# AC servo motor with brake and encoder for robot wrists

**Who needs it, and why**
Builders of small six-axis robots need a direct-output AC servo motor for the wrist. It must hold the wrist when power fails and know its position at switch-on.

**Volume and cost**
- 20,000 a year
- Manufactured cost: €110 at most

**Output**
- 100 W on 200 V three-phase
- 0.318 N m at 3,000 rpm, continuous; 0.955 N m peak; 5,000 rpm top speed
- Shaft load: 78 N across, 2 mm from the tip, and 49 N along the axis

**Holding**
- Holds 0.32 N m without power
- Released by 24 V, also when hot and with the supply 10% low

**Position**
- Absolute, at least 16 bits a turn
- Turns still counted with the robot off, from its 3.6 V battery

**Fit**
- 60 mm square flange, four 5.5 mm holes on a 70 mm circle; M5 screws go in from the motor side
- Pilot 50 h7, 3 mm high
- Shaft 8 h6, ending 8.5 mm beyond the mounting face, with an M4 end thread for the reducer's input gear
- At most 105 mm behind the mounting face, within the 60 mm square except for leads on one side
- At most 1.1 kg
- Leads end in the harness's plugs: four-way and two-way at 4.14 mm pitch, four-way and three-way at 2.5 mm

**Environment**
- Air up to 40 °C, flange bolted to an aluminium casting
- IP55; reducer grease stands against the front

**Our shop**
- We are an electric motor maker. Our needle winders take whole stators only.
- Final assembly is by hand, with no selecting or shimming of parts.

The designer's answer:

## What the wrist asks of the motor

The output is direct, so the winding must give every newton metre: 0.318 at 3,000 rpm (0.318 × 314 rad/s = 100 W) and 0.955 at peak. The side load acts 6.5 mm ahead of the mounting face. The brake has no gear ratio to help it. Motor, brake and encoder share 105 mm.

## Decisions

**1. A short, wide motor.** The rotor is 27.1 mm across and 18 mm long. Rated torque asks 0.318 / (π/2 × 0.0271² × 0.018) = 15 kPa of shear at its surface. A slim motor with an 18 mm rotor needs about 41 mm of iron for the same shear. That adds 23 mm to a 91 mm body and breaks the length limit.

**2. The brake sits between the rotor and the rear bearing.** The code disc then lies 6.8 mm behind that bearing. With the bearing ahead of the brake, the disc would hang about 27 mm out and magnify every tilt. The price is a brake that slides blind onto its spline.

**3. Corner cuts the whole way back.** The M5 screws go in from behind, so the corner walls stand 20 mm from the axis. An 8.5 mm screw head clears them by 0.5 mm. Four M3 × 35 screws clamp bracket, stator frame and flange. The brake housing has three screws of its own under the cover. Long screws through everything would leave the motor half loose until the end.

**4. Cost and mass choose the housings.** Milling four housings at a guessed eight minutes each and €60 an hour would take €32 of the €110. They are die cast, and the constant-section frame is extruded. The castings weigh roughly 235 g in aluminium; zinc would add about 340 g and pass 1.1 kg.

**5. A stator wound whole.** Separate teeth would pack more copper, but our winders cannot use them. Twelve teeth each take 138 turns of 0.30 mm wire, with a 1.2 mm needle lane between coils. Four coils in series make a phase. At 0.37 N m/A, the output alone needs 0.86 A rated and 2.6 A at peak; the drive supplies 0.89 A and 2.8 A. At 5,000 rpm the induced line voltage is 0.37 × 524 / √3 = 112 V, inside the 200 V supply. Rated copper loss is 3 × 0.89² × 8.1 = 19 W cold, so resin fills the slots and joins the rear end turns to the frame, which passes heat to the flange.

**6. A rotor that turns smoothly.** Twelve slots and eight poles cog every 15°. Sixteen magnets stand in two rows turned by half of that, 7.5°. Glass tape holds them and leaves a 0.45 mm gap to the stator. Brass end plates can be drilled for balance.

**7. A brake gap set by three lengths.** Six springs give about 63 N. They press a steel armature on a splined friction disc, and this on a fixed plate. Spacers of 6 mm, less a 2.8 mm armature and a 3.05 mm disc, leave 0.15 mm. Tolerances of 0.01, 0.01 and 0.02 mm keep it between 0.11 and 0.19 mm without shims. At a friction of 0.27, the two faces hold 0.27 × 63 × (15.5 + 14.5) mm = 0.51 N m.

**8. Two 608 bearings.** With 62.5 mm between them, the 78 N becomes 94 N at the front and 16 N at the rear. The shaft sees about 24 MPa of bending at its 7.5 mm undercut, or 32 MPa with peak torque and the axial load added. The rear bearing is fixed, which steadies the encoder; the front one slides against a 30 N wave washer. An 8 × 14 × 4 lip seal in the pilot keeps the grease out.

**9. An optical encoder.** A glass disc with 512 lines and 256-fold interpolation gives 17 bits. Disc and grating stand 0.4 mm apart. Light spreading ±2° blurs the edge by 0.03 mm on a 0.2 mm pitch. A ring magnet and two battery-fed sensors on the board, which are not drawn, count turns.

**10. Leads out of one flat.** Six power and brake wires leave the bracket, and seven encoder wires leave the cover. Each group has a rubber bush, with a cable tie behind it to take a pull. Earth has its own screw in the bracket; a rib keeps its tag from turning toward the brake hub.

## Making

- **Flange, bracket, brake housing, cover:** A380, die cast and painted. Drafted walls; 0.5 mm of stock on turned faces.
- **Frame:** 6063-T6 extrusion, sawn and bored.
- **Stator and rotor sheets:** M400-50A, progressive dies; 36 of each.
- **Balance plates, bearing retainer:** stamped brass and S355.
- **Armature, fixed plate:** DC01, blanked and ground flat.
- **Spacers:** C10C, cold headed and ground to length.
- **Brake yoke, hub:** sintered, so groove and teeth come from the press.
- **Friction disc:** phenolic, hot pressed and faced.
- **Shaft:** C45, turned; seal track hardened; journals ground.
- **Disc hub:** 6061-T6, with its bore and disc seat turned in one chucking.
- **Stator insulators, brake bobbin:** PA6-GF30, moulded with draft.
- **Encoder base:** PPS-GF40, moulded with cored holes.
- **Gasket, bushes:** NBR, die cut and moulded.
- **Brake springs:** coiled spring steel.
- **Connection ring, encoder board:** FR4 circuit boards.
- **Bought:** bearings, seal, magnets, wire, slot paper, optics, plugs, screws.

## Assembly and service

1. Stack, insulate and wind the stator; solder the connection ring, shrink the frame on, and pot.
2. Build the rotor, press on the front bearing, fit the key and bond the hub.
3. Fit seal and wave washer in the flange, then stator, rotor, bracket and tie screws.
4. Fit earth tag, power bush and tie.
5. Build the brake into its housing with the rear bearing and retainer.
6. Stand the shaft's nose on a turning anvil. With 24 V on the coil, slide the brake on, drawing its leads out through the power bush. Press the bearing by its inner ring, turning the shaft until the splines meet, then fit the three housing screws. The bearing centres the shaft about 8 mm before the splines meet.
7. Fit encoder base, disc hub, disc and board; store the commutation angle.
8. Plug in the encoder lead; fit gasket, bush, tie and cover, then sleeves and plugs.

The encoder is reached from the rear through four screws. A new board means resoldering two LED wires and storing the angle again.

## Check against the brief

- **Power, torque, speed:** to be tested. Rated current density is 12.6 A/mm², which relies on the cooled flange.
- **Continuous duty at 40 °C:** to be tested. The case is estimated at 71 °C. The winding's own temperature must be worked out against class F, 155 °C. There is no winding sensor; the drive's overload model must protect it.
- **Shaft loads:** met. The front bearing's 94 N and the rear one's 49 + 30 N along the axis face a static rating of about 1,370 N. Tripled for the undercut's notch, 32 MPa is 96 MPa, against about 250 MPa of fatigue strength in C45.
- **Holding 0.32 N m:** to be tested. The calculation gives 0.51 N m, and friction must stay above 0.17. About 1.3° of play remains when held.
- **Release when hot at 21.6 V:** to be tested. The pull is estimated at 135 N new, against 63 N of springs, but at only 71 N once wear has opened the gap to 0.24 mm. If it sticks then, the coil needs thicker wire.
- **16 bits:** met, with 17.
- **Turn count:** to be tested, once its two sensors are chosen. The battery must be changed with the controller on.
- **Length, section:** met, 91 mm of 105 and 60 mm square.
- **Mass:** met, about 0.9 kg of 1.1.
- **Flange, pilot, shaft, plugs:** met as drawn: four 5.5 mm holes on 70 mm, pilot 50 h7 × 3 mm, shaft 8 h6 ending at 8.5 mm with M4, and plugs at 4.14 and 2.5 mm pitch.
- **IP55 and grease:** to be tested. The gasket has only about 1.1 mm of squeezed land inside each cover peg. Should water pass there, the cover's columns and the housing's rim must be widened.
- **No selecting or shimming:** met for the brake gap. The rear bearing stands 0.15 mm proud for its retainer, but the narrowest bearing in the highest boss has no squeeze left, so the boss must be faced lower.
- **Stator grip:** to be tested. The loosest shrink fit, 0.025 mm, can be used up at rated heat, and the resin must then hold: 0.08 MPa of shear at peak torque, on 2.7 mm of the frame's length. If heat cycles break that bond, the stack's ±0.04 mm must be narrowed.
- **€110:** not costed. Castings, extrusion, sintered parts and whole-wound stators serve it and suit 20,000 a year, but part prices and shop hours must be summed before release.

design.py (build123d, millimetres) builds the pieces and their assembly, and ends with product, the parts list, where each made piece names the folder of its shop programs. Its other words: bodies: what moves as one, the first standing still; joins: how the copies of a body hold; joints: a tree, each at 0 in the pose drawn; after: joints that move first; flexible: thin and springy; stops: copies that meet at the end of a range; springs: their two ends; cables: drawn only; order: each copy with the way it comes from, and how far; show: about six seconds of the product at work; stands: false if it is held, hung or bolted down; mounted: what a wall, door or bench holds; part_of: the larger machine; in_place: wound, tied or threaded where it sits; yearly: how many are made in a year; spec: the ratings, loads, sizes and flows of such a product; drives: what moves each axis; tools: tool points with their payload; tolerances: datums, sizes and fits that matter, by piece. Part 1 of 3:

FILE: design.py
"""Flat AC servo motor, 100 W, 60 mm flange, with holding brake and absolute encoder.

Pieces are built along z, which runs from the mounting face to the rear; their +x is the side of the leads.
"""
import functools
import math

from build123d import *


# ---- Body: five sections of one outline
AXIS_HEIGHT = 38
SIDE = 60
RELIEF = 20  # from the axis to the walls of the corner reliefs
EDGE_R, ROOT_R = 2.5, 3
FLANGE_L, FRAME_L, BRACKET_L, HOUSING_L, GASKET_GAP, COVER_L = 9.5, 25.5, 8, 28.4, 0.6, 19
FRAME_Z = FLANGE_L
BRACKET_Z = FRAME_Z + FRAME_L
HOUSING_Z = BRACKET_Z + BRACKET_L
GASKET_Z = HOUSING_Z + HOUSING_L
COVER_Z = GASKET_Z + GASKET_GAP
TIE_R, SCREW_R = 31, 30  # tie screws and cover screws, each set like a pinwheel
TIE_ANGLE, COVER_ANGLE = 30, 60
NOTCH_FROM = 11  # from the middle of a flat to a screw's notch
M3_CLEAR, M25_CLEAR = 3.4, 2.7
DOWEL_D, DOWEL_DRILL, DOWEL_L, DOWEL_DEPTH, DOWEL_R, DOWEL_ANGLE = 2, 1.9, 6, 3.5, 29.5, 250
DOWEL_SLIP_D = 2.1  # a dowel fits one piece, and is free in the next, which its spigot centres
STOCK = 0.5  # on the machined faces of the die castings
DRAFT, CORE_DRAFT = 1, 3
LEAD_IN = 0.3
SPIGOT_PLAY = 0.03  # the spigots go in with liquid gasket

# ---- Front flange: IEC 60072 style face, pilot 50 h7, four M5 screws on a 70 circle
PLATE_T, PLATE_R = 6, 3.5
EDGE_BREAK = 0.3  # round the mounting face and its holes
PILOT_D, PILOT_H = 50, 3
MOUNT_D, MOUNT_PCD = 5.5, 70
SHAFT_HOLE_D = 11
SHAFT_SEAL_D, SHAFT_SEAL_W, SHAFT_SEAL_FIT, SHAFT_SEAL_LEDGE = 14, 4, 0.15, 0.8  # lip seal 8 x 14 x 4 in an H8 bore, against the reducer's grease
SHAFT_SEAL_Z = SHAFT_SEAL_LEDGE - PILOT_H
SEAT_FLOOR = SHAFT_SEAL_Z + SHAFT_SEAL_W
FLANGE_SPIGOT_H, FLANGE_ROOM_D, FLANGE_BOSS_D, FLANGE_BOSS_H, FLANGE_RIB_T, FLANGE_RIB_H = 1.4, 51.6, 26.4, 10, 2, 6.5
FLANGE_POCKET_Z, FLANGE_POCKET_INSET = 1.5, 1.3  # 2 mm of wall stay at the pilot's root
TIE_TAP_DEPTH, TIE_DRILL_DEPTH = 6.7, 7.7
LOBE_CORE_D, FLANGE_CORE_DEPTH = 4.5, 7

# ---- Bearings 608-2RS and their wave washer
BEARING_BORE, BEARING_D, BEARING_W = 8, 22, 7
INNER_RING_D, SEAL_D, SEAL_SUNK = 12.5, 17.2, 0.3
WAVE_OD, WAVE_ID, WAVE_T, WAVE_H = 21.6, 17.8, 0.3, 1.2
FRONT_SEAT_D = 22.01  # H7: the outer ring slides
FRONT_BEARING_Z = SEAT_FLOOR + WAVE_H

# ---- Stator: 12 slots
SLOTS = 12
SHEET_T, SHEETS = 0.5, 36
STACK_L = SHEET_T * SHEETS
STACK_Z = 12.5
STATOR_D, STATOR_BORE, SHRINK_FIT = 54, 28, 0.08
FRAME_STOP_D = 53.4
TOOTH_W, SHOE_R, SLOT_FLOOR, SLOT_MOUTH = 3.6, 14.9, 23.65, 1.8
TOOTH_ANGLE = -15  # the first tooth; a slot faces the leads
STACK_NOTCH_D = 1.6
LINER_T, END_PLATE_T = 0.25, 2  # the slot paper runs through both end plates, so the wire lies 2 mm from bare iron, in resin
INSULATOR_D, INSULATOR_H, GUARD_IN, GUARD_W = 50.8, 4.7, 14.05, 5
PILLAR_OUT, PILLAR_W, PILLAR_GAP, PILLAR_SEAT = 25.15, 6.4, 4, 3.6
COIL_IN, COIL_OUT, COIL_GAP, END_TURN_H = SHOE_R + LINER_T, SLOT_FLOOR - LINER_T, 1.2, 2.5  # the gap is the lane of the winding needle
COIL_PIN_X, COIL_PIN_PITCH, COIL_PIN_D, COIL_PIN_L, COIL_PIN_HOLE, COIL_PIN_Z = 24.3, 2.4, 0.6, 4.5, 0.62, 1.3
PIN_KNURL_D, PIN_KNURL_W, PIN_KNURL_L, PIN_KNURL_RIBS = 0.7, 0.08, 1.7, 6  # only the knurl on a pin's foot bites into the glass-filled insulator
COIL_WIRE_D, COIL_WRAP_H = 0.35, 1  # over the enamel
POTTING_BACK, POTTING_OVER, POTTING_FRONT_D, POTTING_REAR_D, SPIGOT_ROOM = 0.2, 0.8, 50, 51, 1.8
RING_T, RING_ID, RING_OD, RING_HOLE_D = 0.8, 31, 50.6, 0.9
RING_Z = STACK_Z + STACK_L + INSULATOR_H
TERMINAL_R, TERMINAL_ANGLES, TERMINAL_D = 17.6, (-30, 0, 30), 1
TERMINAL_WAYS = [(0.3, 0.45, 0.8), (0.9, 0, 1), (0.5, -0.8, 0.8)]  # how the phase wires rise from the ring

# ---- Rotor: 8 poles in two rows
POLES, ROW_SKEW = 8, 7.5
CORE_D, CORE_BORE = 21.8, 12
CORE_RIB_W, CORE_RIB_H, CORE_HOLE_D, CORE_HOLE_R = 0.8, 0.5, 2.2, 8.5
MAGNET_T, MAGNET_EDGE, MAGNET_ARC = 2.4, 0.9, 40
MAGNET_L = 8.7  # 0.3 short of its row, for the scatter of stack and magnet
WRAP_T = 0.25
BALANCE_D, BALANCE_T = 26, 1.5

# ---- Shaft: 8 h6 end
SHAFT_D, SHAFT_OUT = 8, 8.5
ABUT_D, COLLAR_D, COLLAR_Z, KNURL_D, WAIST_D, NECK_D = 11, 14, 10.3, 12.05, 11.6, 9.9
JOURNAL_D, HUB_SEAT_D, SHAFT_END_Z = 8.005, 9.97, 76.5  # the sintered hub slips on and is bonded, free of hoop stress
UNDERCUT_W, UNDERCUT_DEPTH = 1.1, 0.25
NOSE_THREAD, NOSE_TAP_DEPTH, NOSE_DRILL, NOSE_DRILL_DEPTH = 4, 9, 3.3, 12
TAIL_THREAD, TAIL_TAP_DEPTH, TAIL_DRILL, TAIL_DRILL_DEPTH = 3, 6, 2.5, 8
KEY_W, KEY_L, KEY_SUNK, KEY_HUB, KEY_PLAY, KEY_FIT = 3, 10, 1.8, 1.4, 0.06, 0.02  # DIN 6885 A in an N9 slot

# ---- Lead bracket
TIE_SEAT = 3.7
TIE_NOTCH_FLOOR, TIE_NOTCH_R = 22.3, 28
BRACKET_SPIGOT_H, REGISTER_D, REGISTER_H = 1.5, 53, 1.7
BRACKET_FRONT_ROOM_D, BRACKET_REAR_ROOM_D, WEB_Z, WEB_T, WEB_HOLE_D = 52, 50, 2.2, 1.8, 21
WINDOW_FLOOR, WINDOW_IN, WINDOW_KNEE, WINDOW_W, WINDOW_NECK = 1.1, 12.5, 21, 23, 11.5
EARTH_R, EARTH_ANGLE, EARTH_BOSS_D, EARTH_SEAT, TAG_ANGLE = 16.5, 90, 7, 6.3, -20
TAG_STOP_AT, TAG_STOP_L, TAG_STOP_T, TAG_STOP_H = 7.5, 4, 2, 1.5  # a rib keeps the tag from turning toward the hub
HOUSING_BOSS_D, HOUSING_BOSS_TOP, BRACKET_CORE_DEPTH = 7, 9.2, 6.5
LOCK_D, LOCK_W, LOCK_T, LOCK_SPLIT = 6.2, 1.3, 0.8, 0.25  # DIN 127 B
TAG_T, TAG_D, TAG_HOLE, TAG_W, TAG_L, TAG_EYE = 0.3, 5.5, 3.2, 3, 10.5, 1.4

# ---- Brake
BRAKE_R, SPACER_ANGLE, YOKE_SCREW_ANGLE, SPRING_ANGLE, SPRINGS = 21.5, 45, 105, 27, 6
YOKE_D, YOKE_L, YOKE_BORE, YOKE_PLAY = 50, 12.8, 13, 0.3
GROOVE_ID, GROOVE_OD, GROOVE_DEPTH, LEAD_SLOT_W, LEAD_SLOT_R = 23, 37, 9.5, 4, 20.2
YOKE_RELIEF_D, YOKE_RELIEF_DEPTH = 18, 0.5
RESIDUAL_GAP = 0.05  # the inner pole is ground low: remanence holds 20 N at most against 66 N of the springs
SPACER_TAP_DEPTH, SPACER_DRILL_DEPTH, YOKE_TAP_DEPTH, YOKE_DRILL_DEPTH = 5.5, 7.5, 6.5, 8.5
REAR_BEARING_Z = 65.5
YOKE_Z = REAR_BEARING_Z - YOKE_L
AIR_GAP, ARMATURE_T, DISC_T, FIXED_T = 0.15, 2.8, 3.05, 1.8  # the gap of a new brake; its disc is worn out at a gap of 0.24
SPACER_D, SPACER_L, GUIDE_PLAY = 5, AIR_GAP + ARMATURE_T + DISC_T, 0.15
ARMATURE_Z = YOKE_Z - AIR_GAP - ARMATURE_T
DISC_Z = ARMATURE_Z - DISC_T
FIXED_Z = DISC_Z - FIXED_T
ARMATURE_BORE, FIXED_BORE, DISC_D = 13, 24, 37
SPLINES, SPLINE_ROOT_D, SPLINE_TIP_D, SPLINE_ROOT_W, SPLINE_TIP_W, SPLINE_PLAY = 12, 16.4, 19, 2.6, 1.6, 0.05  # with the guides' play, 1.3 degrees of backlash
HUB_LAND, HUB_TAPER, HUB_TAPER_L, DISC_FLARE = 0.15, 0.5, 0.6, 0.4  # the lead-ins, on tips and flanks, catch a disc that lies 0.9 off; the spacers let it lie 0.5 off
HUB_Z, HUB_L, HUB_BORE, HUB_CHAMFER = 38.4, 10.7, 10, 0.5
SPRING_D, SPRING_WIRE, SPRING_COILS, SPRING_FREE, POCKET_D, POCKET_DEPTH = 3.6, 0.55, 8, 10.7, 4, 8
SPRING_L = POCKET_DEPTH + AIR_GAP
BOBBIN_L, BOBBIN_T, BOBBIN_ROOT_R, BOBBIN_PLAY, WINDING_D = 9.2, 0.9, 0.5, 0.15, 36.4
GATE_R, GATE_POCKET_D, GATE_SUNK = 13, 1.6, 0.2  # the bobbin's gate lies in a dimple of its open end, 0.5 from the lifted armature
BRAKE_LEAD_X, BRAKE_LEAD_PITCH, BRAKE_LEAD_DEPTH, BRAKE_TAIL_D = 21.2, 1.9, 7.5, 0.6  # the leads are soldered to the winding's ends deep in the yoke's slot

# ---- Brake housing
FLAT_DRAFT, RELIEF_DRAFT = 0.5, 1.2
REGISTER_DEPTH, HOUSING_ROOM_D, HOUSING_DRAFT, YOKE_SEAT_L = 2.2, 52.6, 2, 3
WALL_Z, WALL_T, REAR_ROOM_D, REAR_BOSS_D = REAR_BEARING_Z - HOUSING_Z, 3, 51, 26
LUG_R, LUG_D, PAD_D, HOUSING_CORE_DEPTH = 14.5, 5.6, 7, 13
HOUSING_SCREW_R, HOUSING_SCREW_ANGLE, SPOT_FACE = 22.2, 70, 0.3  # three screws under the cover pass the brake and hold the housing to the bracket
COVER_TAP_DEPTH, COVER_DRILL_DEPTH = 10, 11.5
RETAINER_T, RETAINER_ID, RETAINER_OD, RETAINER_EAR_D = 2, 18.5, 25.2, 7
RETAINER_NIP = 0.15  # the narrowest bearing of ISO 492 still stands proud of its boss, so that the retainer clamps it
RETAINER_Z = REAR_BEARING_Z + BEARING_W

# ---- Encoder
POST_R, POST_ANGLE, POST_D, POST_H = 21.5, 45, 5.4, 10.2
FOOT_SEAT_D, FOOT_DRILL, FOOT_H, FOOT_FIT = 4.5, 4.3, 1, 0.04  # the base's round foot, beside the LED, is pressed into a reamed seat
DIAMOND_LAND, DIAMOND_PLAY, DIAMOND_ANGLE = 1.2, 0.08, POST_ANGLE + 60  # its second foot is a diamond pin: two lands across the line between the feet, whose distance may stray by 0.15
BOARD_PIN_R, BOARD_PIN_ANGLES, BOARD_PIN_D, BOARD_PIN_H, BOARD_PIN_PLAY, BOARD_PIN_POST_D = 21, (130, 230), 1.5, 1.8, 0.04, 3.6  # two pins locate the board and its array
SHROUD_ID, SHROUD_OD, SHROUD_H = 37.6, 40, 9.4
CODE_D, CODE_BORE, CODE_T, CODE_Z = 36, 16, 1, 79.3  # 512 lines and nine code tracks, 0.3 apart
GRATING_W, GRATING_T, GRATING_SUNK, GRATING_PLAY = 4.4, 0.5, 0.3, 0.04
OPTICAL_GAP = 0.4  # between the chrome faces of grating and disc; it has room for the rear bearing's width tolerance and end play
TRACK_R, LED_ANGLE, TOWER_D, TOWER_RELIEF, LIGHT_HOLE_D, LIGHT_HOLE_L = 16.2, 180, 7.6, 3.5, 3.8, 0.8
TOWER_H = CODE_Z - OPTICAL_GAP - GRATING_T - GASKET_Z
LED_D, LED_RIM_D, LED_RIM_T, LED_L, LED_LEG, LED_LEG_D, LED_PITCH, LED_PLAY, LENS_D, LENS_H = 4.7, 5.4, 0.3, 4.5, 3.2, 0.45, 2.54, 0.05, 3.6, 0.6  # TO-46 can with a collimating lens
LED_Z = TOWER_H - LIGHT_HOLE_L - LED_L
DISC_HUB_NOSE_D, DISC_HUB_D, DISC_HUB_FLANGE_T, DISC_HUB_BORE, DISC_HUB_DEPTH = 11.5, 20, 2, 8.02, 4.3
TURN_MAGNET_D, TURN_MAGNET_BORE, TURN_MAGNET_T, GLUE = 12, 6, 2, 0.2  # play of the glued seats; the disc is centred within it
BOARD_D, BOARD_T, BOARD_FLAT = 50, 1.2, 19.5
BOARD_Z = GASKET_Z + POST_H
SOCKET_X, SOCKET_W, SOCKET_L, SOCKET_H, SOCKET_PITCH, SOCKET_WALL, SOCKET_DEPTH, BOARD_PLUG_L = 14, 12, 4.1, 4.25, 1.25, 0.8, 3.3, 5.5  # JST GH, seven ways
PLUG_GRIP = 0.04
ARRAY_W, ARRAY_T = 4, 0.9
LED_PAD_R, LED_PAD_PITCH, LED_PAD_D = 22.4, 1.8, 0.6
LED_PAD_ANGLE = 207

# ---- Encoder cover and gasket
COVER_EDGE_R, COVER_SEAT, COVER_NOTCH_FLOOR, COVER_NOTCH_R = 1.2, 14, 22, 3.5
COVER_WALL, COVER_END_T, COVER_DRAFT, COLUMN_D, COVER_CORE_DEPTH = 3, 2.2, 2, 8.4, 7
PEG_D, PEG_SUNK, PEG_PLAY = 5.8, 1.5, 0.3  # each peg bears on 15 mm2, as much as its screw's head
GASKET_T, GASKET_ID, GASKET_WEB = 0.8, 52, 3.1  # squeezed by a quarter

# ---- Leads
NECK_W, NECK_L, BUSH_SQUEEZE, POWER_WIRE_PITCH, POWER_WIRE_OFF, SIGNAL_WIRE_R = 6.8, 2.9, 0.3, 1.9, 0.35, 1.7
STRAP_W, STRAP_T, STRAP_HEAD_L, STRAP_HEAD_W, STRAP_HEAD_H = 1.8, 0.8, 3.2, 3, 2.4  # a cable tie behind each bush takes a pull on the lead
BUSH_LIP_W, BUSH_LIP_T, BUSH_COLLAR_D, BUSH_COLLAR_T, BUSH_NOSE_D, BUSH_L, BUSH_SOCKET = 9.4, 1.4, 12, 2, 10, 10, 7
SLEEVE_D, SLEEVE_T = 7.8, 0.4
POWER_WIRE_D, SIGNAL_WIRE_D, LED_WIRE_D = 1.5, 1, 0.5
POWER_ROW_PITCH = POWER_WIRE_D + STRAP_T  # the tie round the phase wires passes between the two rows
POWER_BUSH_Z, SIGNAL_BUSH_Z = HOUSING_Z - NECK_W / 2, COVER_Z + NECK_W / 2
SLEEVE_START = SIDE / 2 + BUSH_L - BUSH_SOCKET
# the lay of each sleeve: points, each with its direction
POWER_LAY = [((POWER_BUSH_Z, SLEEVE_START, AXIS_HEIGHT), (0, 1, 0)), ((POWER_BUSH_Z, 41, AXIS_HEIGHT), (0, 1, 0)), ((34, 58, 39), (0.05, 1, 0.15)), ((39.5, 76, 39), (0.25, 0.85, -0.35)),
             ((39, 85, 23), (-0.1, 0, -1)), ((39, 66, 4), (0, -1, 0)), ((40, 10, 4), (0, -1, 0)), ((43, -12, 4), (0.35, -1, 0)), ((50, -23, 4.5), (1.1, -1, 0.15))]
SIGNAL_LAY = [((SIGNAL_BUSH_Z, SLEEVE_START, AXIS_HEIGHT), (0, 1, 0)), ((SIGNAL_BUSH_Z, 41, AXIS_HEIGHT), (0, 1, 0)), ((66, 60, 37), (-1, 0.9, -0.1)), ((49, 72, 33.5), (-1, 0.35, -0.35)),
              ((30, 70, 20), (-0.5, -0.45, -0.75)), ((25, 45, 4), (0, -1, 0)), ((24, -9, 4), (0, -1, 0))]
POWER_TWIST, POWER_SAGS, BRAKE_SAG = -120, (-0.8, 0.1, -0.3, 0.8), -0.5  # how the wires lie in their sleeve, and beyond it
# power and brake plugs: 4.14 mm pitch, latched, socket contacts
PLUG_PITCH, PLUG_WALL, PLUG_BODY_L, PLUG_L, SILO_W, SILO_L, SILO_TIP_W = 4.14, 2.8, 11.5, 24, 3.8, 6.5, 3.3
LATCH_FROM, LATCH_L, LATCH_W, LATCH_T, LATCH_GAP, EAR_L, EAR_T = 7, 14.5, 3.6, 1.2, 1.4, 8, 0.8
CAVITY_D, CAVITY_DEPTH, CONTACT_D = 2.6, 5, 1.4
# encoder and battery housings: 2.5 mm pitch, pin contacts in a shroud
PIN_PITCH, PIN_D, PIN_L, SHELL_L, SHELL_H, SHELL_END, SHELL_WALL, SHELL_DEPTH, TAIL_L, TAIL_STEP = 2.5, 0.7, 6, 19, 7.4, 3.5, 0.8, 8, 7, 0.7
CATCH_L, CATCH_W, CATCH_H, PIN_CAVITY = 2.5, 3, 1, 1.7
# where the plugs lie: wire end, heading, rise and roll
POWER_PLUG_AT = ((67.6, -43, 14.7), 9, 8, -126)
BRAKE_PLUG_AT = ((68, -42, 4.7), 0, 0, 30)
SIGNAL_PLUG_AT = ((30, -32, 7.55), -77, 0, -44)
BATTERY_PLUG_AT = ((40.5, -29, 5.7), -66, 11, 92)


# ---------------------------------------------------------------- helpers
def tan(degrees):
    return math.tan(math.radians(degrees))


def polar(radius, angle):
    return radius * math.cos(math.radians(angle)), radius * math.sin(math.radians(angle))


def circle_of(radius, count, first):
    return [polar(radius, first + 360 * k / count) for k in range(count)]


def at_height(points, z):
    return [(x, y, z) for x, y in points]


TIE_HOLES, COVER_HOLES, TIE_LOBES = circle_of(TIE_R, 4, TIE_ANGLE), circle_of(SCREW_R, 4, COVER_ANGLE), circle_of(SCREW_R, 4, TIE_ANGLE)
HOUSING_HOLES = circle_of(HOUSING_SCREW_R, 3, HOUSING_SCREW_ANGLE)
BOARD_PINS = [polar(BOARD_PIN_R, angle) for angle in BOARD_PIN_ANGLES]
MOUNT_HOLES = circle_of(MOUNT_PCD / 2, 4, 45)
SPACER_HOLES, YOKE_HOLES = circle_of(BRAKE_R, 3, SPACER_ANGLE), circle_of(BRAKE_R, 3, YOKE_SCREW_ANGLE)
SPRING_HOLES = circle_of(BRAKE_R, SPRINGS, SPRING_ANGLE)
LUG_HOLES, POST_HOLES = circle_of(LUG_R, 3, YOKE_SCREW_ANGLE), circle_of(POST_R, 3, POST_ANGLE)
DIAMOND_FOOT, ROUND_FOOT, PLAIN_POST = POST_HOLES
FOOT_SEATS = [DIAMOND_FOOT, ROUND_FOOT]
DOWEL_AT, EARTH_AT, LED_AT = polar(DOWEL_R, DOWEL_ANGLE), polar(EARTH_R, EARTH_ANGLE), polar(TRACK_R, LED_ANGLE)
TERMINALS = [polar(TERMINAL_R, angle) for angle in TERMINAL_ANGLES]
TOOTH_ANGLES = [TOOTH_ANGLE + 360 * k / SLOTS for k in range(SLOTS)]
TOOTH_PINS = [(COIL_PIN_X, side * COIL_PIN_PITCH / 2) for side in (-1, 1)]
COIL_STARTS, COIL_FINISHES = (circle_of(math.hypot(x, y), SLOTS, TOOTH_ANGLE + math.degrees(math.atan2(y, x))) for x, y in TOOTH_PINS)
BRAKE_LEADS = [(BRAKE_LEAD_X, side * BRAKE_LEAD_PITCH / 2) for side in (-1, 1)]
LED_PADS = [(polar(LED_PAD_R, LED_PAD_ANGLE)[0], polar(LED_PAD_R, LED_PAD_ANGLE)[1] + side * LED_PAD_PITCH / 2) for side in (1, -1)]
POWER_WIRES = [(row * k * POWER_WIRE_PITCH, POWER_WIRE_OFF + row * POWER_ROW_PITCH / 2) for row in (1, -1) for k in (1, 0, -1)]
SIGNAL_WIRES = sorted([(0, 0), *circle_of(SIGNAL_WIRE_R, 6, 15)])
UP, DOWN = (Align.CENTER, Align.CENTER, Align.MIN), (Align.CENTER, Align.CENTER, Align.MAX)


def shape_of(points, plane):
    """A sketch through points; a third number rounds that corner."""
    with BuildSketch(plane) as sketch:
        with BuildLine():
            Polyline(*[p[:2] for p in points], close=True)
        make_face()
        for x, y, radius in (p for p in points if len(p) > 2):
            fillet(sketch.vertices().sort_by_distance((x, y, 0))[0], radius)
    return sketch.sketch


def half_section(points):
    """Half a section, as (radius, z), to revolve about z."""
    return shape_of(points, Plane.XZ)


def turned_by(points, angle):
    c, s = polar(1, angle)
    return [(p[0] * c - p[1] * s, p[0] * s + p[1] * c, *p[2:]) for p in points]


def body_outline(z, flat=SIDE / 2, relief=RELIEF, edge=EDGE_R, root=ROOT_R):
    """The square with its four corner reliefs."""
    corner = [(flat, relief, edge), (relief, relief, root), (relief, flat, edge)]
    return shape_of([p for k in range(4) for p in turned_by(corner, 90 * k)], Plane.XY.offset(z))


def notch_profile(plane, grow=0.0, beyond=0.0):
    """The U of a lead's notch and of its bush: round about the origin, open toward +y."""
    r, top = NECK_W / 2 + grow, NECK_W / 2 + beyond
    x, y = polar(r, -CORE_DRAFT)
    wide = x + (top - y) * tan(CORE_DRAFT)
    with BuildSketch(plane) as sketch:
        with BuildLine():
            ThreePointArc((-x, y), (0, -r), (x, y))
            Polyline((x, y), (wide, top), (-wide, top), (-x, y))
        make_face()
    return sketch.sketch


def drilled_hole(d, depth, drill, drill_depth):
    """Half section of a tapped or reamed blind hole from z = 0 down, with the drill's point."""
    return half_section([(0, 0), (d / 2, 0), (d / 2, -depth), (drill / 2, -depth), (drill / 2, -drill_depth), (0, -drill_depth - drill / 2 / tan(59))])


def blind_hole(d, depth, drill, drill_depth):
    with BuildPart() as hole:
        revolve(drilled_hole(d, depth, drill, drill_depth), Axis.Z)
    return hole.part


def dowel_seat():
    return blind_hole(DOWEL_D, DOWEL_DEPTH, DOWEL_DRILL, DOWEL_DEPTH + 0.6)


def dowel_hole():
    with BuildPart() as hole:
        revolve(half_section([(0, 0), (DOWEL_SLIP_D / 2, 0), (DOWEL_SLIP_D / 2, -DOWEL_DEPTH), (0, -DOWEL_DEPTH - DOWEL_SLIP_D / 2 / tan(59))]), Axis.Z)
    return hole.part


def core_pin(d, depth):
    """The room that a drafted pin leaves in a casting, from z = 0 down."""
    with BuildPart() as pin:
        revolve(half_section([(0, 0), (d / 2, 0), (d / 2 - depth * tan(CORE_DRAFT), -depth, 0.8), (0, -depth)]), Axis.Z)
    return pin.part


def facing_front(points, z):
    return [Location((x, y, z), (180, 0, 0)) for x, y in points]


# ---------------------------------------------------------------- housings
FAR = 45  # clear of the flange's corners
FLANGE_SPIGOT_R = (FRAME_STOP_D - SPIGOT_PLAY) / 2
FLANGE_FRONT = [(0, -PILOT_H), (PILOT_D / 2 - LEAD_IN, -PILOT_H), (PILOT_D / 2, LEAD_IN - PILOT_H), (PILOT_D / 2, 0), (FAR, 0)]
FLANGE_REAR = [(FLANGE_ROOM_D / 2 - 1, FLANGE_L + FLANGE_SPIGOT_H), (FLANGE_SPIGOT_R - LEAD_IN, FLANGE_L + FLANGE_SPIGOT_H), (FLANGE_SPIGOT_R, FLANGE_L + FLANGE_SPIGOT_H - LEAD_IN), (FLANGE_SPIGOT_R, FLANGE_L), (FAR, FLANGE_L)]
FLANGE_BORE = [(FRONT_SEAT_D / 2 + 1, FLANGE_BOSS_H + 0.5), (FRONT_SEAT_D / 2, FLANGE_BOSS_H - 0.5), (FRONT_SEAT_D / 2, SEAT_FLOOR),
               (SHAFT_SEAL_D / 2 + 0.2, SEAT_FLOOR), (SHAFT_SEAL_D / 2, SEAT_FLOOR - 0.6), (SHAFT_SEAL_D / 2, SHAFT_SEAL_Z), (SHAFT_HOLE_D / 2, SHAFT_SEAL_Z)]


def cut_away(profile, z):
    """Half section of what a lathe tool takes off between its profile and the plane z."""
    return half_section([*profile, (profile[-1][0], z), (profile[0][0], z)])


def bored_out(profile, z=None):
    """Half section of a bore, from its profile to the axis."""
    ends = [(profile[-1][0], z), (0, z)] if z is not None else [(0, profile[-1][1])]
    return half_section([(0, profile[0][1]), *profile, *ends])


@functools.cache
def flange_casting():
    top, lean = FLANGE_L + FLANGE_SPIGOT_H + STOCK, tan(CORE_DRAFT)
    with BuildPart() as casting:
        with BuildSketch(Plane.XY.offset(-STOCK)):
            RectangleRounded(SIDE, SIDE, PLATE_R)
        extrude(amount=PLATE_T + STOCK, taper=DRAFT)
        extrude(body_outline(-STOCK), amount=FLANGE_L + 2 * STOCK, taper=DRAFT)
        with Locations((0, 0, -STOCK)):
            Cone(PILOT_D / 2 + STOCK - PILOT_H * lean, PILOT_D / 2 + STOCK, PILOT_H, align=DOWN)
        with Locations((0, 0, FLANGE_L + STOCK)):
            Cone(FLANGE_SPIGOT_R + STOCK, FLANGE_SPIGOT_R + STOCK - FLANGE_SPIGOT_H * lean, FLANGE_SPIGOT_H, align=UP)
        fillet(casting.edges().filter_by(GeomType.CIRCLE).filter_by(lambda edge: edge.is_closed and -STOCK - 0.01 < edge.arc_center.Z < FLANGE_L + STOCK + 0.01), 0.6)
        # the room for the end turns, round the bearing's boss
        seat, seal = FRONT_SEAT_D / 2 - STOCK / 2, SHAFT_SEAL_D / 2 - STOCK / 2
        outer, inner = FLANGE_ROOM_D / 2 - (top - FLANGE_RIB_H) * lean, FLANGE_BOSS_D / 2 + (FLANGE_BOSS_H - FLANGE_RIB_H) * lean
        revolve(half_section([(0, top), (FLANGE_ROOM_D / 2, top), (outer, FLANGE_RIB_H, 0.6), (inner, FLANGE_RIB_H, 0.6), (FLANGE_BOSS_D / 2, FLANGE_BOSS_H),
                              (seat, FLANGE_BOSS_H), (seat - (FLANGE_BOSS_H - SEAT_FLOOR - STOCK) * lean, SEAT_FLOOR + STOCK, 0.8), (seal, SEAT_FLOOR + STOCK),
                              (seal - SHAFT_SEAL_W * lean, SHAFT_SEAL_Z + STOCK, 0.8), (0, SHAFT_SEAL_Z + STOCK)]), Axis.Z, mode=Mode.SUBTRACT)
        with BuildSketch(Plane.XY.offset(FLANGE_RIB_H)) as pockets:  # eight ribs stay between them
            Circle(outer - FLANGE_POCKET_INSET)
            Circle(inner + 0.7, mode=Mode.SUBTRACT)
            with PolarLocations(FLANGE_ROOM_D / 4, 8):
                Rectangle(FLANGE_ROOM_D / 2, FLANGE_RIB_T, mode=Mode.SUBTRACT)
            fillet(pockets.vertices(), 2)
        extrude(amount=FLANGE_POCKET_Z - FLANGE_RIB_H, taper=CORE_DRAFT, mode=Mode.SUBTRACT)
        fillet(casting.edges().filter_by_position(Axis.Z, FLANGE_POCKET_Z - 0.01, FLANGE_POCKET_Z + 0.01).filter_by(lambda edge: inner < math.hypot((edge @ 0.5).X, (edge @ 0.5).Y) < outer), 1)
        with Locations(*at_height(COVER_HOLES, FLANGE_L + STOCK)):
            add(core_pin(LOBE_CORE_D, FLANGE_CORE_DEPTH), mode=Mode.SUBTRACT)
        with Locations(*at_height(MOUNT_HOLES, -STOCK)):
            Cone(MOUNT_D / 2 - 0.7, MOUNT_D / 2 - 0.3, PLATE_T + STOCK, align=UP, mode=Mode.SUBTRACT)
    return casting.part


def make_front_flange():
    with BuildPart() as flange:
        add(flange_casting())
        revolve(cut_away(FLANGE_FRONT, -2 * PILOT_H), Axis.Z, mode=Mode.SUBTRACT)
        revolve(cut_away(FLANGE_REAR, 2 * FLANGE_L), Axis.Z, mode=Mode.SUBTRACT)
        revolve(bored_out(FLANGE_BORE, -2 * PILOT_H), Axis.Z, mode=Mode.SUBTRACT)
        chamfer(flange.faces().filter_by_position(Axis.Z, -0.01, 0.01).sort_by(SortBy.AREA)[-1].outer_wire().edges(), EDGE_BREAK)
        with Locations(*at_height(MOUNT_HOLES, PLATE_T), *facing_front(MOUNT_HOLES, 0)):
            CounterSinkHole(MOUNT_D / 2, MOUNT_D / 2 + EDGE_BREAK, depth=PLATE_T, counter_sink_angle=90)
        with Locations(*at_height(TIE_HOLES, FLANGE_L)):
            add(blind_hole(3, TIE_TAP_DEPTH, 2.5, TIE_DRILL_DEPTH), mode=Mode.SUBTRACT)
        with Locations((*DOWEL_AT, FLANGE_L)):
            add(dowel_seat(), mode=Mode.SUBTRACT)
    return flange.part


FRAME_BORE = [(STATOR_D / 2 + LEAD_IN, FRAME_L), (STATOR_D / 2, FRAME_L - LEAD_IN), (STATOR_D / 2, STACK_Z - FRAME_Z), (FRAME_STOP_D / 2, STACK_Z - FRAME_Z), (FRAME_STOP_D / 2, LEAD_IN), (FRAME_STOP_D / 2 + LEAD_IN, 0)]


def make_stator_frame():
    with BuildPart() as frame:
        extrude(body_outline(0), amount=FRAME_L)
        with Locations(*TIE_HOLES, *COVER_HOLES):  # the profile has a void in each lobe
            Hole(M3_CLEAR / 2)
        revolve(bored_out(FRAME_BORE), Axis.Z, mode=Mode.SUBTRACT)
        with Locations((*DOWEL_AT, FRAME_L), *facing_front([DOWEL_AT], 0)):
            add(dowel_hole(), mode=Mode.SUBTRACT)
    return frame.part


BRACKET_SPIGOT_R, REGISTER_R = (STATOR_D - SPIGOT_PLAY) / 2, (REGISTER_D - SPIGOT_PLAY) / 2
BRACKET_FRONT = [(BRACKET_FRONT_ROOM_D / 2 - 1, -BRACKET_SPIGOT_H), (BRACKET_SPIGOT_R - LEAD_IN, -BRACKET_SPIGOT_H), (BRACKET_SPIGOT_R, LEAD_IN - BRACKET_SPIGOT_H), (BRACKET_SPIGOT_R, 0), (FAR, 0)]
BRACKET_REAR = [(BRACKET_REAR_ROOM_D / 2 - 1, BRACKET_L + REGISTER_H), (REGISTER_R - LEAD_IN, BRACKET_L + REGISTER_H), (REGISTER_R, BRACKET_L + REGISTER_H - LEAD_IN), (REGISTER_R, BRACKET_L), (FAR, BRACKET_L)]


def bracket_front_room():
    low = -BRACKET_SPIGOT_H - STOCK
    return half_section([(0, low), (BRACKET_FRONT_ROOM_D / 2, low), (BRACKET_FRONT_ROOM_D / 2 - (WEB_Z - low) * tan(CORE_DRAFT), WEB_Z, 0.8), (0, WEB_Z)])


@functools.cache
def bracket_casting():
    top, floor, lean = BRACKET_L + REGISTER_H + STOCK, WEB_Z + WEB_T, tan(CORE_DRAFT)
    with BuildPart() as casting:
        extrude(body_outline(-STOCK), amount=BRACKET_L + 2 * STOCK, taper=DRAFT)
        with Locations((0, 0, -STOCK)):
            Cone(BRACKET_SPIGOT_R + STOCK - BRACKET_SPIGOT_H * lean, BRACKET_SPIGOT_R + STOCK, BRACKET_SPIGOT_H, align=DOWN)
        with Locations((0, 0, BRACKET_L + STOCK)):
            Cone(REGISTER_R + STOCK, REGISTER_R + STOCK - REGISTER_H * lean, REGISTER_H, align=UP)
        revolve(bracket_front_room(), Axis.Z, mode=Mode.SUBTRACT)
        # the web keeps lining dust from the winding
        revolve(half_section([(0, top), (BRACKET_REAR_ROOM_D / 2 + 0.2, top), (BRACKET_REAR_ROOM_D / 2 + 0.2 - (top - floor) * lean, floor, 1), (WEB_HOLE_D / 2 + WEB_T * lean, floor), (WEB_HOLE_D / 2, WEB_Z), (0, WEB_Z)]), Axis.Z, mode=Mode.SUBTRACT)
        with Locations((*EARTH_AT, floor)):
            Cone(EARTH_BOSS_D / 2 + 0.15, EARTH_BOSS_D / 2, EARTH_SEAT - floor, align=UP)
        with BuildSketch(Plane.XY.offset(floor)):
            with Locations(Location(EARTH_AT, TAG_ANGLE) * Pos(TAG_STOP_AT, -(TAG_W + TAG_STOP_T) / 2 - 0.2)):
                RectangleRounded(TAG_STOP_L, TAG_STOP_T, 0.8)
        extrude(amount=EARTH_SEAT + TAG_STOP_H - floor, taper=CORE_DRAFT)
        on_floor = casting.edges().filter_by_position(Axis.Z, floor - 0.01, floor + 0.01)
        fillet(on_floor.filter_by(lambda edge: WEB_HOLE_D / 2 + 1 < math.hypot((edge @ 0.5).X, (edge @ 0.5).Y) < BRACKET_REAR_ROOM_D / 2 - 2), 0.5)
        with BuildSketch(Plane.XY.offset(floor)):  # bosses for the housing screws
            with PolarLocations(HOUSING_SCREW_R + 0.5, 3, HOUSING_SCREW_ANGLE):
                SlotCenterToCenter(1, HOUSING_BOSS_D)
        extrude(amount=HOUSING_BOSS_TOP - floor, taper=CORE_DRAFT)
        with Locations(*at_height(COVER_HOLES, BRACKET_L + STOCK)):
            add(core_pin(LOBE_CORE_D, BRACKET_CORE_DEPTH), mode=Mode.SUBTRACT)
        # window for the wires, and the notch for their bush
        wall = SIDE / 2 - NECK_L - 0.2
        window = [(WINDOW_IN, WINDOW_W / 2, 2), (WINDOW_KNEE, WINDOW_W / 2, 2), (wall, WINDOW_NECK / 2, 1)]
        extrude(shape_of([*[(x, -y, r) for x, y, r in window], *window[::-1]], Plane.XY.offset(WINDOW_FLOOR)), amount=top, dir=(0, 0, 1), taper=-CORE_DRAFT, mode=Mode.SUBTRACT)
        extrude(notch_profile(Plane.YZ.offset(wall - 1).shift_origin((wall - 1, 0, BRACKET_L - NECK_W / 2)), beyond=3), amount=6, dir=(1, 0, 0), mode=Mode.SUBTRACT)
        # notches for the heads of the tie screws
        c, s = polar(1, TIE_ANGLE)
        notch = [(SIDE / 2 + 2, NOTCH_FROM), (SIDE / 2 + 2, RELIEF + 1), (TIE_NOTCH_FLOOR, RELIEF + 1), (TIE_NOTCH_FLOOR, (TIE_NOTCH_R - TIE_NOTCH_FLOOR * c) / s, 2), ((TIE_NOTCH_R - NOTCH_FROM * s) / c, NOTCH_FROM, 1.5)]
        for k in range(4):
            extrude(shape_of(turned_by(notch, 90 * k), Plane.XY.offset(TIE_SEAT)), amount=top, dir=(0, 0, 1), taper=-2 * DRAFT, mode=Mode.SUBTRACT)
    return casting.part


def make_lead_bracket():
    with BuildPart() as bracket:
        add(bracket_casting())
        revolve(cut_away(BRACKET_FRONT, -BRACKET_L), Axis.Z, mode=Mode.SUBTRACT)
        revolve(cut_away(BRACKET_REAR, 2 * BRACKET_L), Axis.Z, mode=Mode.SUBTRACT)
        with Locations(*TIE_HOLES):
            Hole(M3_CLEAR / 2)
        with Locations(*HOUSING_HOLES, EARTH_AT):
            Hole(3 / 2)
        with Locations(DOWEL_AT):
            Hole(DOWEL_D / 2)
    return bracket.part


BOSS_END = WALL_Z + BEARING_W - RETAINER_NIP
HOUSING_BORE = [(REGISTER_D / 2 + LEAD_IN, 0), (REGISTER_D / 2, LEAD_IN), (REGISTER_D / 2, REGISTER_DEPTH), (YOKE_D / 2 + 1, REGISTER_DEPTH)]
YOKE_SEAT = [((YOKE_D + YOKE_PLAY) / 2 + 0.4, WALL_Z - YOKE_SEAT_L), ((YOKE_D + YOKE_PLAY) / 2, WALL_Z - YOKE_SEAT_L + 0.4), ((YOKE_D + YOKE_PLAY) / 2, WALL_Z), (BEARING_D / 2, WALL_Z), (BEARING_D / 2, BOSS_END - LEAD_IN), (BEARING_D / 2 + LEAD_IN, BOSS_END)]
HOUSING_REAR = [(BEARING_D / 2 - 2, BOSS_END), (LUG_R + LUG_D / 2 + 0.3, BOSS_END), (LUG_R + LUG_D / 2 + 0.3, HOUSING_L), (FAR, HOUSING_L)]


def housing_front_room():
    """The brake's room and the bearing's bore as cast, from the front."""
    step, lean = WALL_Z - YOKE_SEAT_L, tan(HOUSING_DRAFT)
    seat, bore = YOKE_D / 2 - STOCK / 2, BEARING_D / 2 - STOCK / 2
    return half_section([(0, -STOCK), (HOUSING_ROOM_D / 2, -STOCK), (HOUSING_ROOM_D / 2 - (step + STOCK) * lean, step), (seat, step + 0.5), (seat - 0.15, WALL_Z - STOCK, 0.8), (bore, WALL_Z - STOCK),
                         (bore - (BEARING_W + 2 * STOCK) * tan(4), BOSS_END + STOCK), (0, BOSS_END + STOCK)])


HOUSING_FRONT_CORES = facing_front(TIE_LOBES + COVER_HOLES, -STOCK)


@functools.cache
def housing_casting():
    top, floor, lean = HOUSING_L + STOCK, WALL_Z + WALL_T, tan(CORE_DRAFT)
    flat, relief = (top + STOCK) * tan(FLAT_DRAFT), (top + STOCK) * tan(RELIEF_DRAFT)
    with BuildPart() as casting:
        loft([body_outline(-STOCK), body_outline(top, SIDE / 2 - flat, RELIEF - relief)], ruled=True)
        revolve(half_section([(0, floor), (REAR_ROOM_D / 2 - 0.2, floor, 0.8), (REAR_ROOM_D / 2, top), (0, top)]), Axis.Z, mode=Mode.SUBTRACT)
        # the bearing's boss with lugs for its retainer, and pads for the encoder
        with BuildSketch(Plane.XY.offset(floor)) as boss:
            Circle(REAR_BOSS_D / 2)
            with Locations(*LUG_HOLES):
                Circle(LUG_D / 2)
            fillet([v for v in boss.vertices() if any(1 < math.dist((v.X, v.Y), lug) < LUG_D for lug in LUG_HOLES) and abs(math.hypot(v.X, v.Y) - REAR_BOSS_D / 2) < 0.01], 1)
        extrude(amount=BOSS_END + STOCK - floor, taper=2 * DRAFT)
        fillet(casting.edges().filter_by_position(Axis.Z, floor - 0.01, floor + 0.01).filter_by(lambda edge: (edge @ 0.5 - Vector(0, 0, floor)).length < POST_R), 0.6)
        with BuildSketch(Plane.XY.offset(floor)):
            with PolarLocations(POST_R + 1.5, 3, POST_ANGLE):
                SlotCenterToCenter(3, PAD_D)
        extrude(amount=top - floor, taper=CORE_DRAFT)
        revolve(housing_front_room(), Axis.Z, mode=Mode.SUBTRACT)
        with Locations(*at_height(TIE_LOBES, top), *HOUSING_FRONT_CORES):
            add(core_pin(LOBE_CORE_D, HOUSING_CORE_DEPTH), mode=Mode.SUBTRACT)
    return casting.part


def make_brake_housing():
    with BuildPart() as housing:
        add(housing_casting())
        revolve(cut_away([(0, 0), (FAR, 0)], -2 * STOCK), Axis.Z, mode=Mode.SUBTRACT)
        revolve(cut_away(HOUSING_REAR, 2 * HOUSING_L), Axis.Z, mode=Mode.SUBTRACT)
        revolve(bored_out(HOUSING_BORE), Axis.Z, mode=Mode.SUBTRACT)
        revolve(bored_out(YOKE_SEAT), Axis.Z, mode=Mode.SUBTRACT)
        with Locations(*at_height(COVER_HOLES, HOUSING_L - PEG_SUNK)):
            Cylinder((PEG_D + PEG_PLAY) / 2, PEG_SUNK, align=UP, mode=Mode.SUBTRACT)
            add(blind_hole(3, COVER_TAP_DEPTH, 2.5, COVER_DRILL_DEPTH), mode=Mode.SUBTRACT)
        with Locations(*at_height(POST_HOLES, HOUSING_L)):
            Cylinder(2.5 / 2, HOUSING_L - WALL_Z, align=DOWN, mode=Mode.SUBTRACT)
        with Locations(*at_height(FOOT_SEATS, HOUSING_L)):
            Cylinder(FOOT_DRILL / 2, FOOT_H + 0.6, align=DOWN, mode=Mode.SUBTRACT)
            Cylinder(FOOT_SEAT_D / 2, FOOT_H + 0.1, align=DOWN, mode=Mode.SUBTRACT)
        with Locations(*at_height(YOKE_HOLES + HOUSING_HOLES, WALL_Z)):
            Cylinder(M3_CLEAR / 2, WALL_T, align=UP, mode=Mode.SUBTRACT)
        with Locations(*at_height(HOUSING_HOLES, WALL_Z + WALL_T - SPOT_FACE)):
            Cylinder((PEG_D + PEG_PLAY) / 2, WALL_T, align=UP, mode=Mode.SUBTRACT)
        with Locations(*at_height(LUG_HOLES, WALL_Z)):
            Cylinder(2.5 / 2, BEARING_W, align=UP, mode=Mode.SUBTRACT)
        with Locations(*facing_front([DOWEL_AT], 0)):
            add(dowel_hole(), mode=Mode.SUBTRACT)
    return housing.part


def cover_notch(angle, z, grow=0.0):
    near, floor, far = NOTCH_FROM - grow, COVER_NOTCH_FLOOR - grow, SIDE / 2 + 2
    return shape_of(turned_by([(near, floor, COVER_NOTCH_R + grow), (far, floor), (far, far), (near, far)], angle), Plane.XY.offset(z))


@functools.cache
def cover_room():
    depth, flat, relief = COVER_L - COVER_END_T, SIDE / 2 - COVER_WALL, RELIEF - COVER_WALL
    with BuildPart() as room:
        with BuildSketch() as inside:
            add(body_outline(0, flat, relief, 1.6, ROOT_R + COVER_WALL))
            smooth = [(v.X, v.Y) for v in inside.vertices()]
            with Locations(*COVER_HOLES):
                Circle(COLUMN_D / 2, mode=Mode.SUBTRACT)
            fillet([v for v in inside.vertices() if min(math.dist((v.X, v.Y), p) for p in smooth) > 0.01 and min(math.dist((v.X, v.Y), p) for p in COVER_HOLES) < COLUMN_D / 2 + 0.01 and abs(v.Y - min(COVER_HOLES, key=lambda p: math.dist((v.X, v.Y), p))[1]) > 0.01], 1.6)
        extrude(amount=depth, taper=COVER_DRAFT)
        fillet(room.faces().sort_by(Axis.Z)[-1].edges(), 0.8)
        for k in range(4):
            extrude(cover_notch(90 * k, COVER_SEAT - COVER_END_T, COVER_END_T), amount=COVER_L, dir=(0, 0, 1), taper=-CORE_DRAFT, mode=Mode.SUBTRACT)
    return room.part


def cover_lead_notch():
    plane = Plane((SIDE / 2 - COVER_WALL - 1, 0, NECK_W / 2), x_dir=(0, -1, 0), z_dir=(1, 0, 0))
    with BuildPart() as notch:
        extrude(notch_profile(plane), amount=COVER_WALL + 3, dir=(1, 0, 0))
    return notch.part


def cover_pins():
    """Cored leads for the screw holes."""
    return [place * core_pin(M3_CLEAR - 0.1, COVER_CORE_DEPTH) for place in facing_front(COVER_HOLES, -PEG_SUNK - GASKET_GAP) + [Pos(x, y, COVER_SEAT) for x, y in COVER_HOLES]]


@functools.cache
def cover_casting():
    with BuildPart() as casting:
        extrude(body_outline(0), amount=COVER_L, taper=DRAFT)
        fillet(casting.faces().sort_by(Axis.Z)[-1].edges(), COVER_EDGE_R)
        for k in range(4):
            notch = extrude(cover_notch(90 * k, COVER_SEAT), amount=COVER_L, dir=(0, 0, 1), taper=-2 * DRAFT, mode=Mode.PRIVATE)
            add(notch.solid().fillet(0.6, notch.faces().sort_by(Axis.Z)[0].edges()), mode=Mode.SUBTRACT)
        add(cover_room(), mode=Mode.SUBTRACT)
        add(cover_lead_notch(), mode=Mode.SUBTRACT)
        with Locations(*COVER_HOLES):  # pegs locate the cover and stop the gasket's squeeze
            Cone(PEG_D / 2 - 0.1, PEG_D / 2, PEG_SUNK + GASKET_GAP, align=DOWN)
        add(cover_pins(), mode=Mode.SUBTRACT)
    return casting.part


def make_encoder_cover():
    with BuildPart() as cover:
        add(cover_casting())
        with Locations(*COVER_HOLES):
            Hole(M3_CLEAR / 2)
    return cover.part


def make_gasket():
    gap = PEG_D + PEG_PLAY + 0.1
    with BuildPart() as gasket:
        with BuildSketch():
            add(body_outline(0, SIDE / 2 - 0.2, RELIEF - 0.3))
            Circle(GASKET_ID / 2, mode=Mode.SUBTRACT)
            with Locations(*COVER_HOLES):
                webs = Circle(gap / 2 + GASKET_WEB, mode=Mode.PRIVATE)
            add(webs & Circle(GASKET_ID / 2 + 1, mode=Mode.PRIVATE))
            with PolarLocations(SCREW_R + gap / 2, 4, COVER_ANGLE):
                SlotCenterToCenter(gap, gap, mode=Mode.SUBTRACT)
        extrude(amount=GASKET_T)
    return gasket.part


# ---------------------------------------------------------------- stator
def slot_side(inset, mouth):
    """One side of the slot at +15 degrees from a tooth on x, from its mouth to the middle of its floor."""
    half = 180 / SLOTS
    shoe, flank, floor = SHOE_R + inset, TOOTH_W / 2 + inset, SLOT_FLOOR - inset
    return [(shoe, shoe * tan(half) - mouth / 2 / polar(1, half)[0]), (shoe, flank), (floor, flank), (floor, floor * tan(half))]


def slot_outline(inset=0.0, mouth=SLOT_MOUTH):
    """The whole slot, centred on x, open at both ends of the list."""
    side = turned_by(slot_side(inset, mouth), -180 / SLOTS)
    return side + [(x, -y) for x, y in side[-2::-1]]


def open_slot():
    inner = STATOR_BORE / 2 - 1
    return [(inner, -SLOT_MOUTH / 2), *slot_outline(), (inner, SLOT_MOUTH / 2)]


SLOT_ANGLES = [TOOTH_ANGLE + 360 * (k + 0.5) / SLOTS for k in range(SLOTS)]
STACK_NOTCH_AT = polar(STATOR_D / 2, TOOTH_ANGLE)


def make_stator_lamination():
    with BuildPart() as sheet:
        with BuildSketch():
            Circle((STATOR_D + SHRINK_FIT) / 2)
            Circle(STATOR_BORE / 2, mode=Mode.SUBTRACT)
            for angle in SLOT_ANGLES:
                add(shape_of(turned_by(open_slot(), angle), Plane.XY), mode=Mode.SUBTRACT)
            with Locations(STACK_NOTCH_AT):  # lines the sheets up on the stacking jig
                Circle(STACK_NOTCH_D / 2, mode=Mode.SUBTRACT)
        extrude(amount=SHEET_T)
    return sheet.part

@functools.cache
def make_slot_liner():
    """Folded from one strip, in the slot on x. Its lips are tucked over each other behind the mouth after winding; drawn closed."""
    with BuildPart() as liner:
        with BuildSketch():
            add(shape_of(slot_outline(0, 0)[:-1], Plane.XY))
            add(shape_of(slot_outline(LINER_T, 0)[:-1], Plane.XY), mode=Mode.SUBTRACT)
        extrude(amount=STACK_L + 2 * END_PLATE_T)
    return liner.part


@functools.cache
def make_insulator():
    """Lies on an end of the stack at z = 0, located by the ends of the twelve liners."""
    with BuildPart() as insulator:
        with BuildSketch():
            Circle(INSULATOR_D / 2)
            Circle(STATOR_BORE / 2, mode=Mode.SUBTRACT)
            for angle in SLOT_ANGLES:
                add(shape_of(turned_by(open_slot(), angle), Plane.XY), mode=Mode.SUBTRACT)
        extrude(amount=END_PLATE_T)
        with BuildSketch(Plane.XY.offset(END_PLATE_T)):  # the end turns lie between a guard and a pillar; the pillars carry the ring
            with PolarLocations((GUARD_IN + SHOE_R) / 2, SLOTS, TOOTH_ANGLE):
                Rectangle(SHOE_R - GUARD_IN, GUARD_W)
            with PolarLocations((COIL_OUT + PILLAR_OUT) / 2, SLOTS, TOOTH_ANGLE):
                Rectangle(PILLAR_OUT - COIL_OUT, PILLAR_W)
        extrude(amount=INSULATOR_H - END_PLATE_T, taper=0.6)
        with BuildSketch(Plane.XY.offset(PILLAR_SEAT)):  # room for the wraps on the pins
            with PolarLocations(COIL_PIN_X, SLOTS, TOOTH_ANGLE):
                Rectangle(PILLAR_GAP, PILLAR_GAP)
        extrude(amount=INSULATOR_H, taper=-DRAFT, mode=Mode.SUBTRACT)
        with Locations(*at_height(COIL_STARTS + COIL_FINISHES, COIL_PIN_Z)):
            Cylinder(COIL_PIN_HOLE / 2, INSULATOR_H, align=UP, mode=Mode.SUBTRACT)
    return insulator.part


@functools.cache
def make_coil_pin():
    """Its point leads it into the ring."""
    with BuildPart() as pin:
        revolve(half_section([(0, 0), (COIL_PIN_D / 2, 0), (COIL_PIN_D / 2, COIL_PIN_L - LEAD_IN), (COIL_PIN_D / 6, COIL_PIN_L), (0, COIL_PIN_L)]), Axis.Z)
        with BuildSketch(Plane.XY.offset(LEAD_IN)):
            with PolarLocations(0, PIN_KNURL_RIBS):
                Rectangle(PIN_KNURL_D / 2, PIN_KNURL_W, align=(Align.MIN, Align.CENTER))
        extrude(amount=PIN_KNURL_L)
    return pin.part


@functools.cache
def make_stator_coil():
    """138 turns on the tooth along x, about the stack's middle. The winder wraps each end round its pin."""
    flank, end = TOOTH_W / 2 + LINER_T, STACK_L / 2 + END_PLATE_T
    with BuildPart() as coil:
        for x in (COIL_IN, COIL_OUT):
            build = x * tan(180 / SLOTS) - COIL_GAP / 2 - flank
            with BuildSketch(Plane.YZ.offset(x)):
                RectangleRounded(2 * (flank + build), 2 * (end + END_TURN_H), min(build, END_TURN_H))
        loft(ruled=True)
        Box(2 * SLOT_FLOOR, 2 * flank, 2 * end, mode=Mode.SUBTRACT)
        with Locations(*at_height(TOOTH_PINS, STACK_L / 2 + PILLAR_SEAT + COIL_WRAP_H / 2)):
            Cylinder(COIL_PIN_D / 2 + COIL_WIRE_D, COIL_WRAP_H)
            Box(COIL_PIN_X - COIL_OUT + COIL_WIRE_D, COIL_WIRE_D, COIL_WIRE_D, align=(Align.MAX, Align.CENTER, Align.CENTER))
            Cylinder(COIL_PIN_D / 2, COIL_WRAP_H, mode=Mode.SUBTRACT)
    return coil.part


COIL_PLACES = [Location((0, 0, STACK_L / 2), (0, 0, angle)) for angle in TOOTH_ANGLES]
LINER_PLACES = [Location((0, 0, -END_PLATE_T), (0, 0, angle)) for angle in SLOT_ANGLES]
INSULATOR_PLACES = [Rot(180, 0, 0), Pos(0, 0, STACK_L)]
COIL_PIN_PLACES = [Pos(x, y, STACK_L + COIL_PIN_Z) for x, y in COIL_STARTS + COIL_FINISHES]


def make_potting():
    """Resin, cast under vacuum round the end turns, through the slots and their mouths, and over the ring's live joints; a mandrel keeps the bore free. The stack starts at z = 0."""
    bore, ring = STATOR_BORE / 2 + POTTING_BACK, RING_Z - STACK_Z
    front, rear, step = -INSULATOR_H - POTTING_BACK, ring + RING_T + POTTING_OVER, BRACKET_Z - SPIGOT_ROOM - STACK_Z
    with BuildPart() as potting:
        revolve(half_section([(bore, front), (POTTING_FRONT_D / 2, front), (POTTING_FRONT_D / 2, 0), (bore, 0)]), Axis.Z)
        revolve(half_section([(bore, STACK_L), (STATOR_D / 2, STACK_L), (STATOR_D / 2, step), (POTTING_REAR_D / 2, step), (POTTING_REAR_D / 2, rear), (bore, rear)]), Axis.Z)
        with BuildSketch():
            for angle in SLOT_ANGLES:
                add(shape_of(turned_by(open_slot(), angle), Plane.XY))
            Circle(bore, mode=Mode.SUBTRACT)
        extrude(amount=STACK_L)
        for places, piece in (([Pos(0, 0, ring)], make_connection_ring()), (INSULATOR_PLACES, make_insulator()), (LINER_PLACES, make_slot_liner()), (COIL_PLACES, make_stator_coil()), (COIL_PIN_PLACES, make_coil_pin())):
            with Locations(*places):
                add(piece, mode=Mode.SUBTRACT)
        with Locations(*COIL_PIN_PLACES):  # the wraps cover the pins' holes
            Cylinder(COIL_PIN_HOLE / 2, PILLAR_SEAT - COIL_PIN_Z, align=UP, mode=Mode.SUBTRACT)
        with Locations(*[Plane((*at, ring + RING_T), z_dir=way) for at, way in zip(TERMINALS, TERMINAL_WAYS)]):  # the phase wires are potted in
            Cylinder(POWER_WIRE_D / 2, 4 * POTTING_OVER, align=UP, mode=Mode.SUBTRACT)
    return potting.part


def make_connection_ring():
    with BuildPart() as ring:
        with BuildSketch():
            Circle(RING_OD / 2)
            Circle(RING_ID / 2, mode=Mode.SUBTRACT)
            with Locations(*COIL_STARTS, *COIL_FINISHES):
                Circle(RING_HOLE_D / 2, mode=Mode.SUBTRACT)
            with Locations(*TERMINALS):
                Circle(TERMINAL_D / 2, mode=Mode.SUBTRACT)
        extrude(amount=RING_T)
    return ring.part


# ---------------------------------------------------------------- rotor
KNURL_Z, KNURL_END = STACK_Z - BALANCE_T, STACK_Z + STACK_L + BALANCE_T
KEY_Z = HUB_Z + HUB_L / 2 + 0.3
HUB_SEAT_END = KEY_Z + KEY_L / 2 + 1
ABUT_Z = FRONT_BEARING_Z + BEARING_W
SHAFT_PROFILE = [(SHAFT_D / 2 - 0.4, -SHAFT_OUT), (SHAFT_D / 2, 0.4 - SHAFT_OUT), (SHAFT_D / 2, SEAT_FLOOR), (JOURNAL_D / 2, SEAT_FLOOR), (JOURNAL_D / 2, ABUT_Z - UNDERCUT_W),
                 (SHAFT_D / 2 - UNDERCUT_DEPTH, ABUT_Z - UNDERCUT_W), (SHAFT_D / 2 - UNDERCUT_DEPTH, ABUT_Z), (ABUT_D / 2, ABUT_Z), (COLLAR_D / 2, COLLAR_Z),
                 (COLLAR_D / 2, KNURL_Z), (KNURL_D / 2, KNURL_Z), (KNURL_D / 2, KNURL_END), (WAIST_D / 2, KNURL_END + 1), (WAIST_D / 2, HUB_Z), (HUB_SEAT_D / 2, HUB_Z), (HUB_SEAT_D / 2, HUB_SEAT_END), (NECK_D / 2, HUB_SEAT_END + 0.5),
                 (NECK_D / 2, REAR_BEARING_Z), (SHAFT_D / 2 - UNDERCUT_DEPTH, REAR_BEARING_Z), (SHAFT_D / 2 - UNDERCUT_DEPTH, REAR_BEARING_Z + UNDERCUT_W), (JOURNAL_D / 2, REAR_BEARING_Z + UNDERCUT_W),
                 (JOURNAL_D / 2, RETAINER_Z), (SHAFT_D / 2 - 0.005, RETAINER_Z), (SHAFT_D / 2 - 0.005, SHAFT_END_Z - 0.4), (SHAFT_D / 2 - 0.4, SHAFT_END_Z)]


def make_shaft():
    with BuildPart() as shaft:
        revolve(half_section([(0, -SHAFT_OUT), *SHAFT_PROFILE, (0, SHAFT_END_Z)]), Axis.Z)
        with BuildSketch(Plane((HUB_BORE / 2 - KEY_SUNK, 0, KEY_Z), x_dir=(0, 0, 1), z_dir=(1, 0, 0))):
            SlotOverall(KEY_L, KEY_W - KEY_FIT)
        extrude(amount=KEY_W, mode=Mode.SUBTRACT)
        with Locations(*facing_front([(0, 0)], -SHAFT_OUT)):  # holds the reducer's input gear
            add(blind_hole(NOSE_THREAD, NOSE_TAP_DEPTH, NOSE_DRILL, NOSE_DRILL_DEPTH), mode=Mode.SUBTRACT)
        with Locations((0, 0, SHAFT_END_Z)):
            add(blind_hole(TAIL_THREAD, TAIL_TAP_DEPTH, TAIL_DRILL, TAIL_DRILL_DEPTH), mode=Mode.SUBTRACT)
    return shaft.part
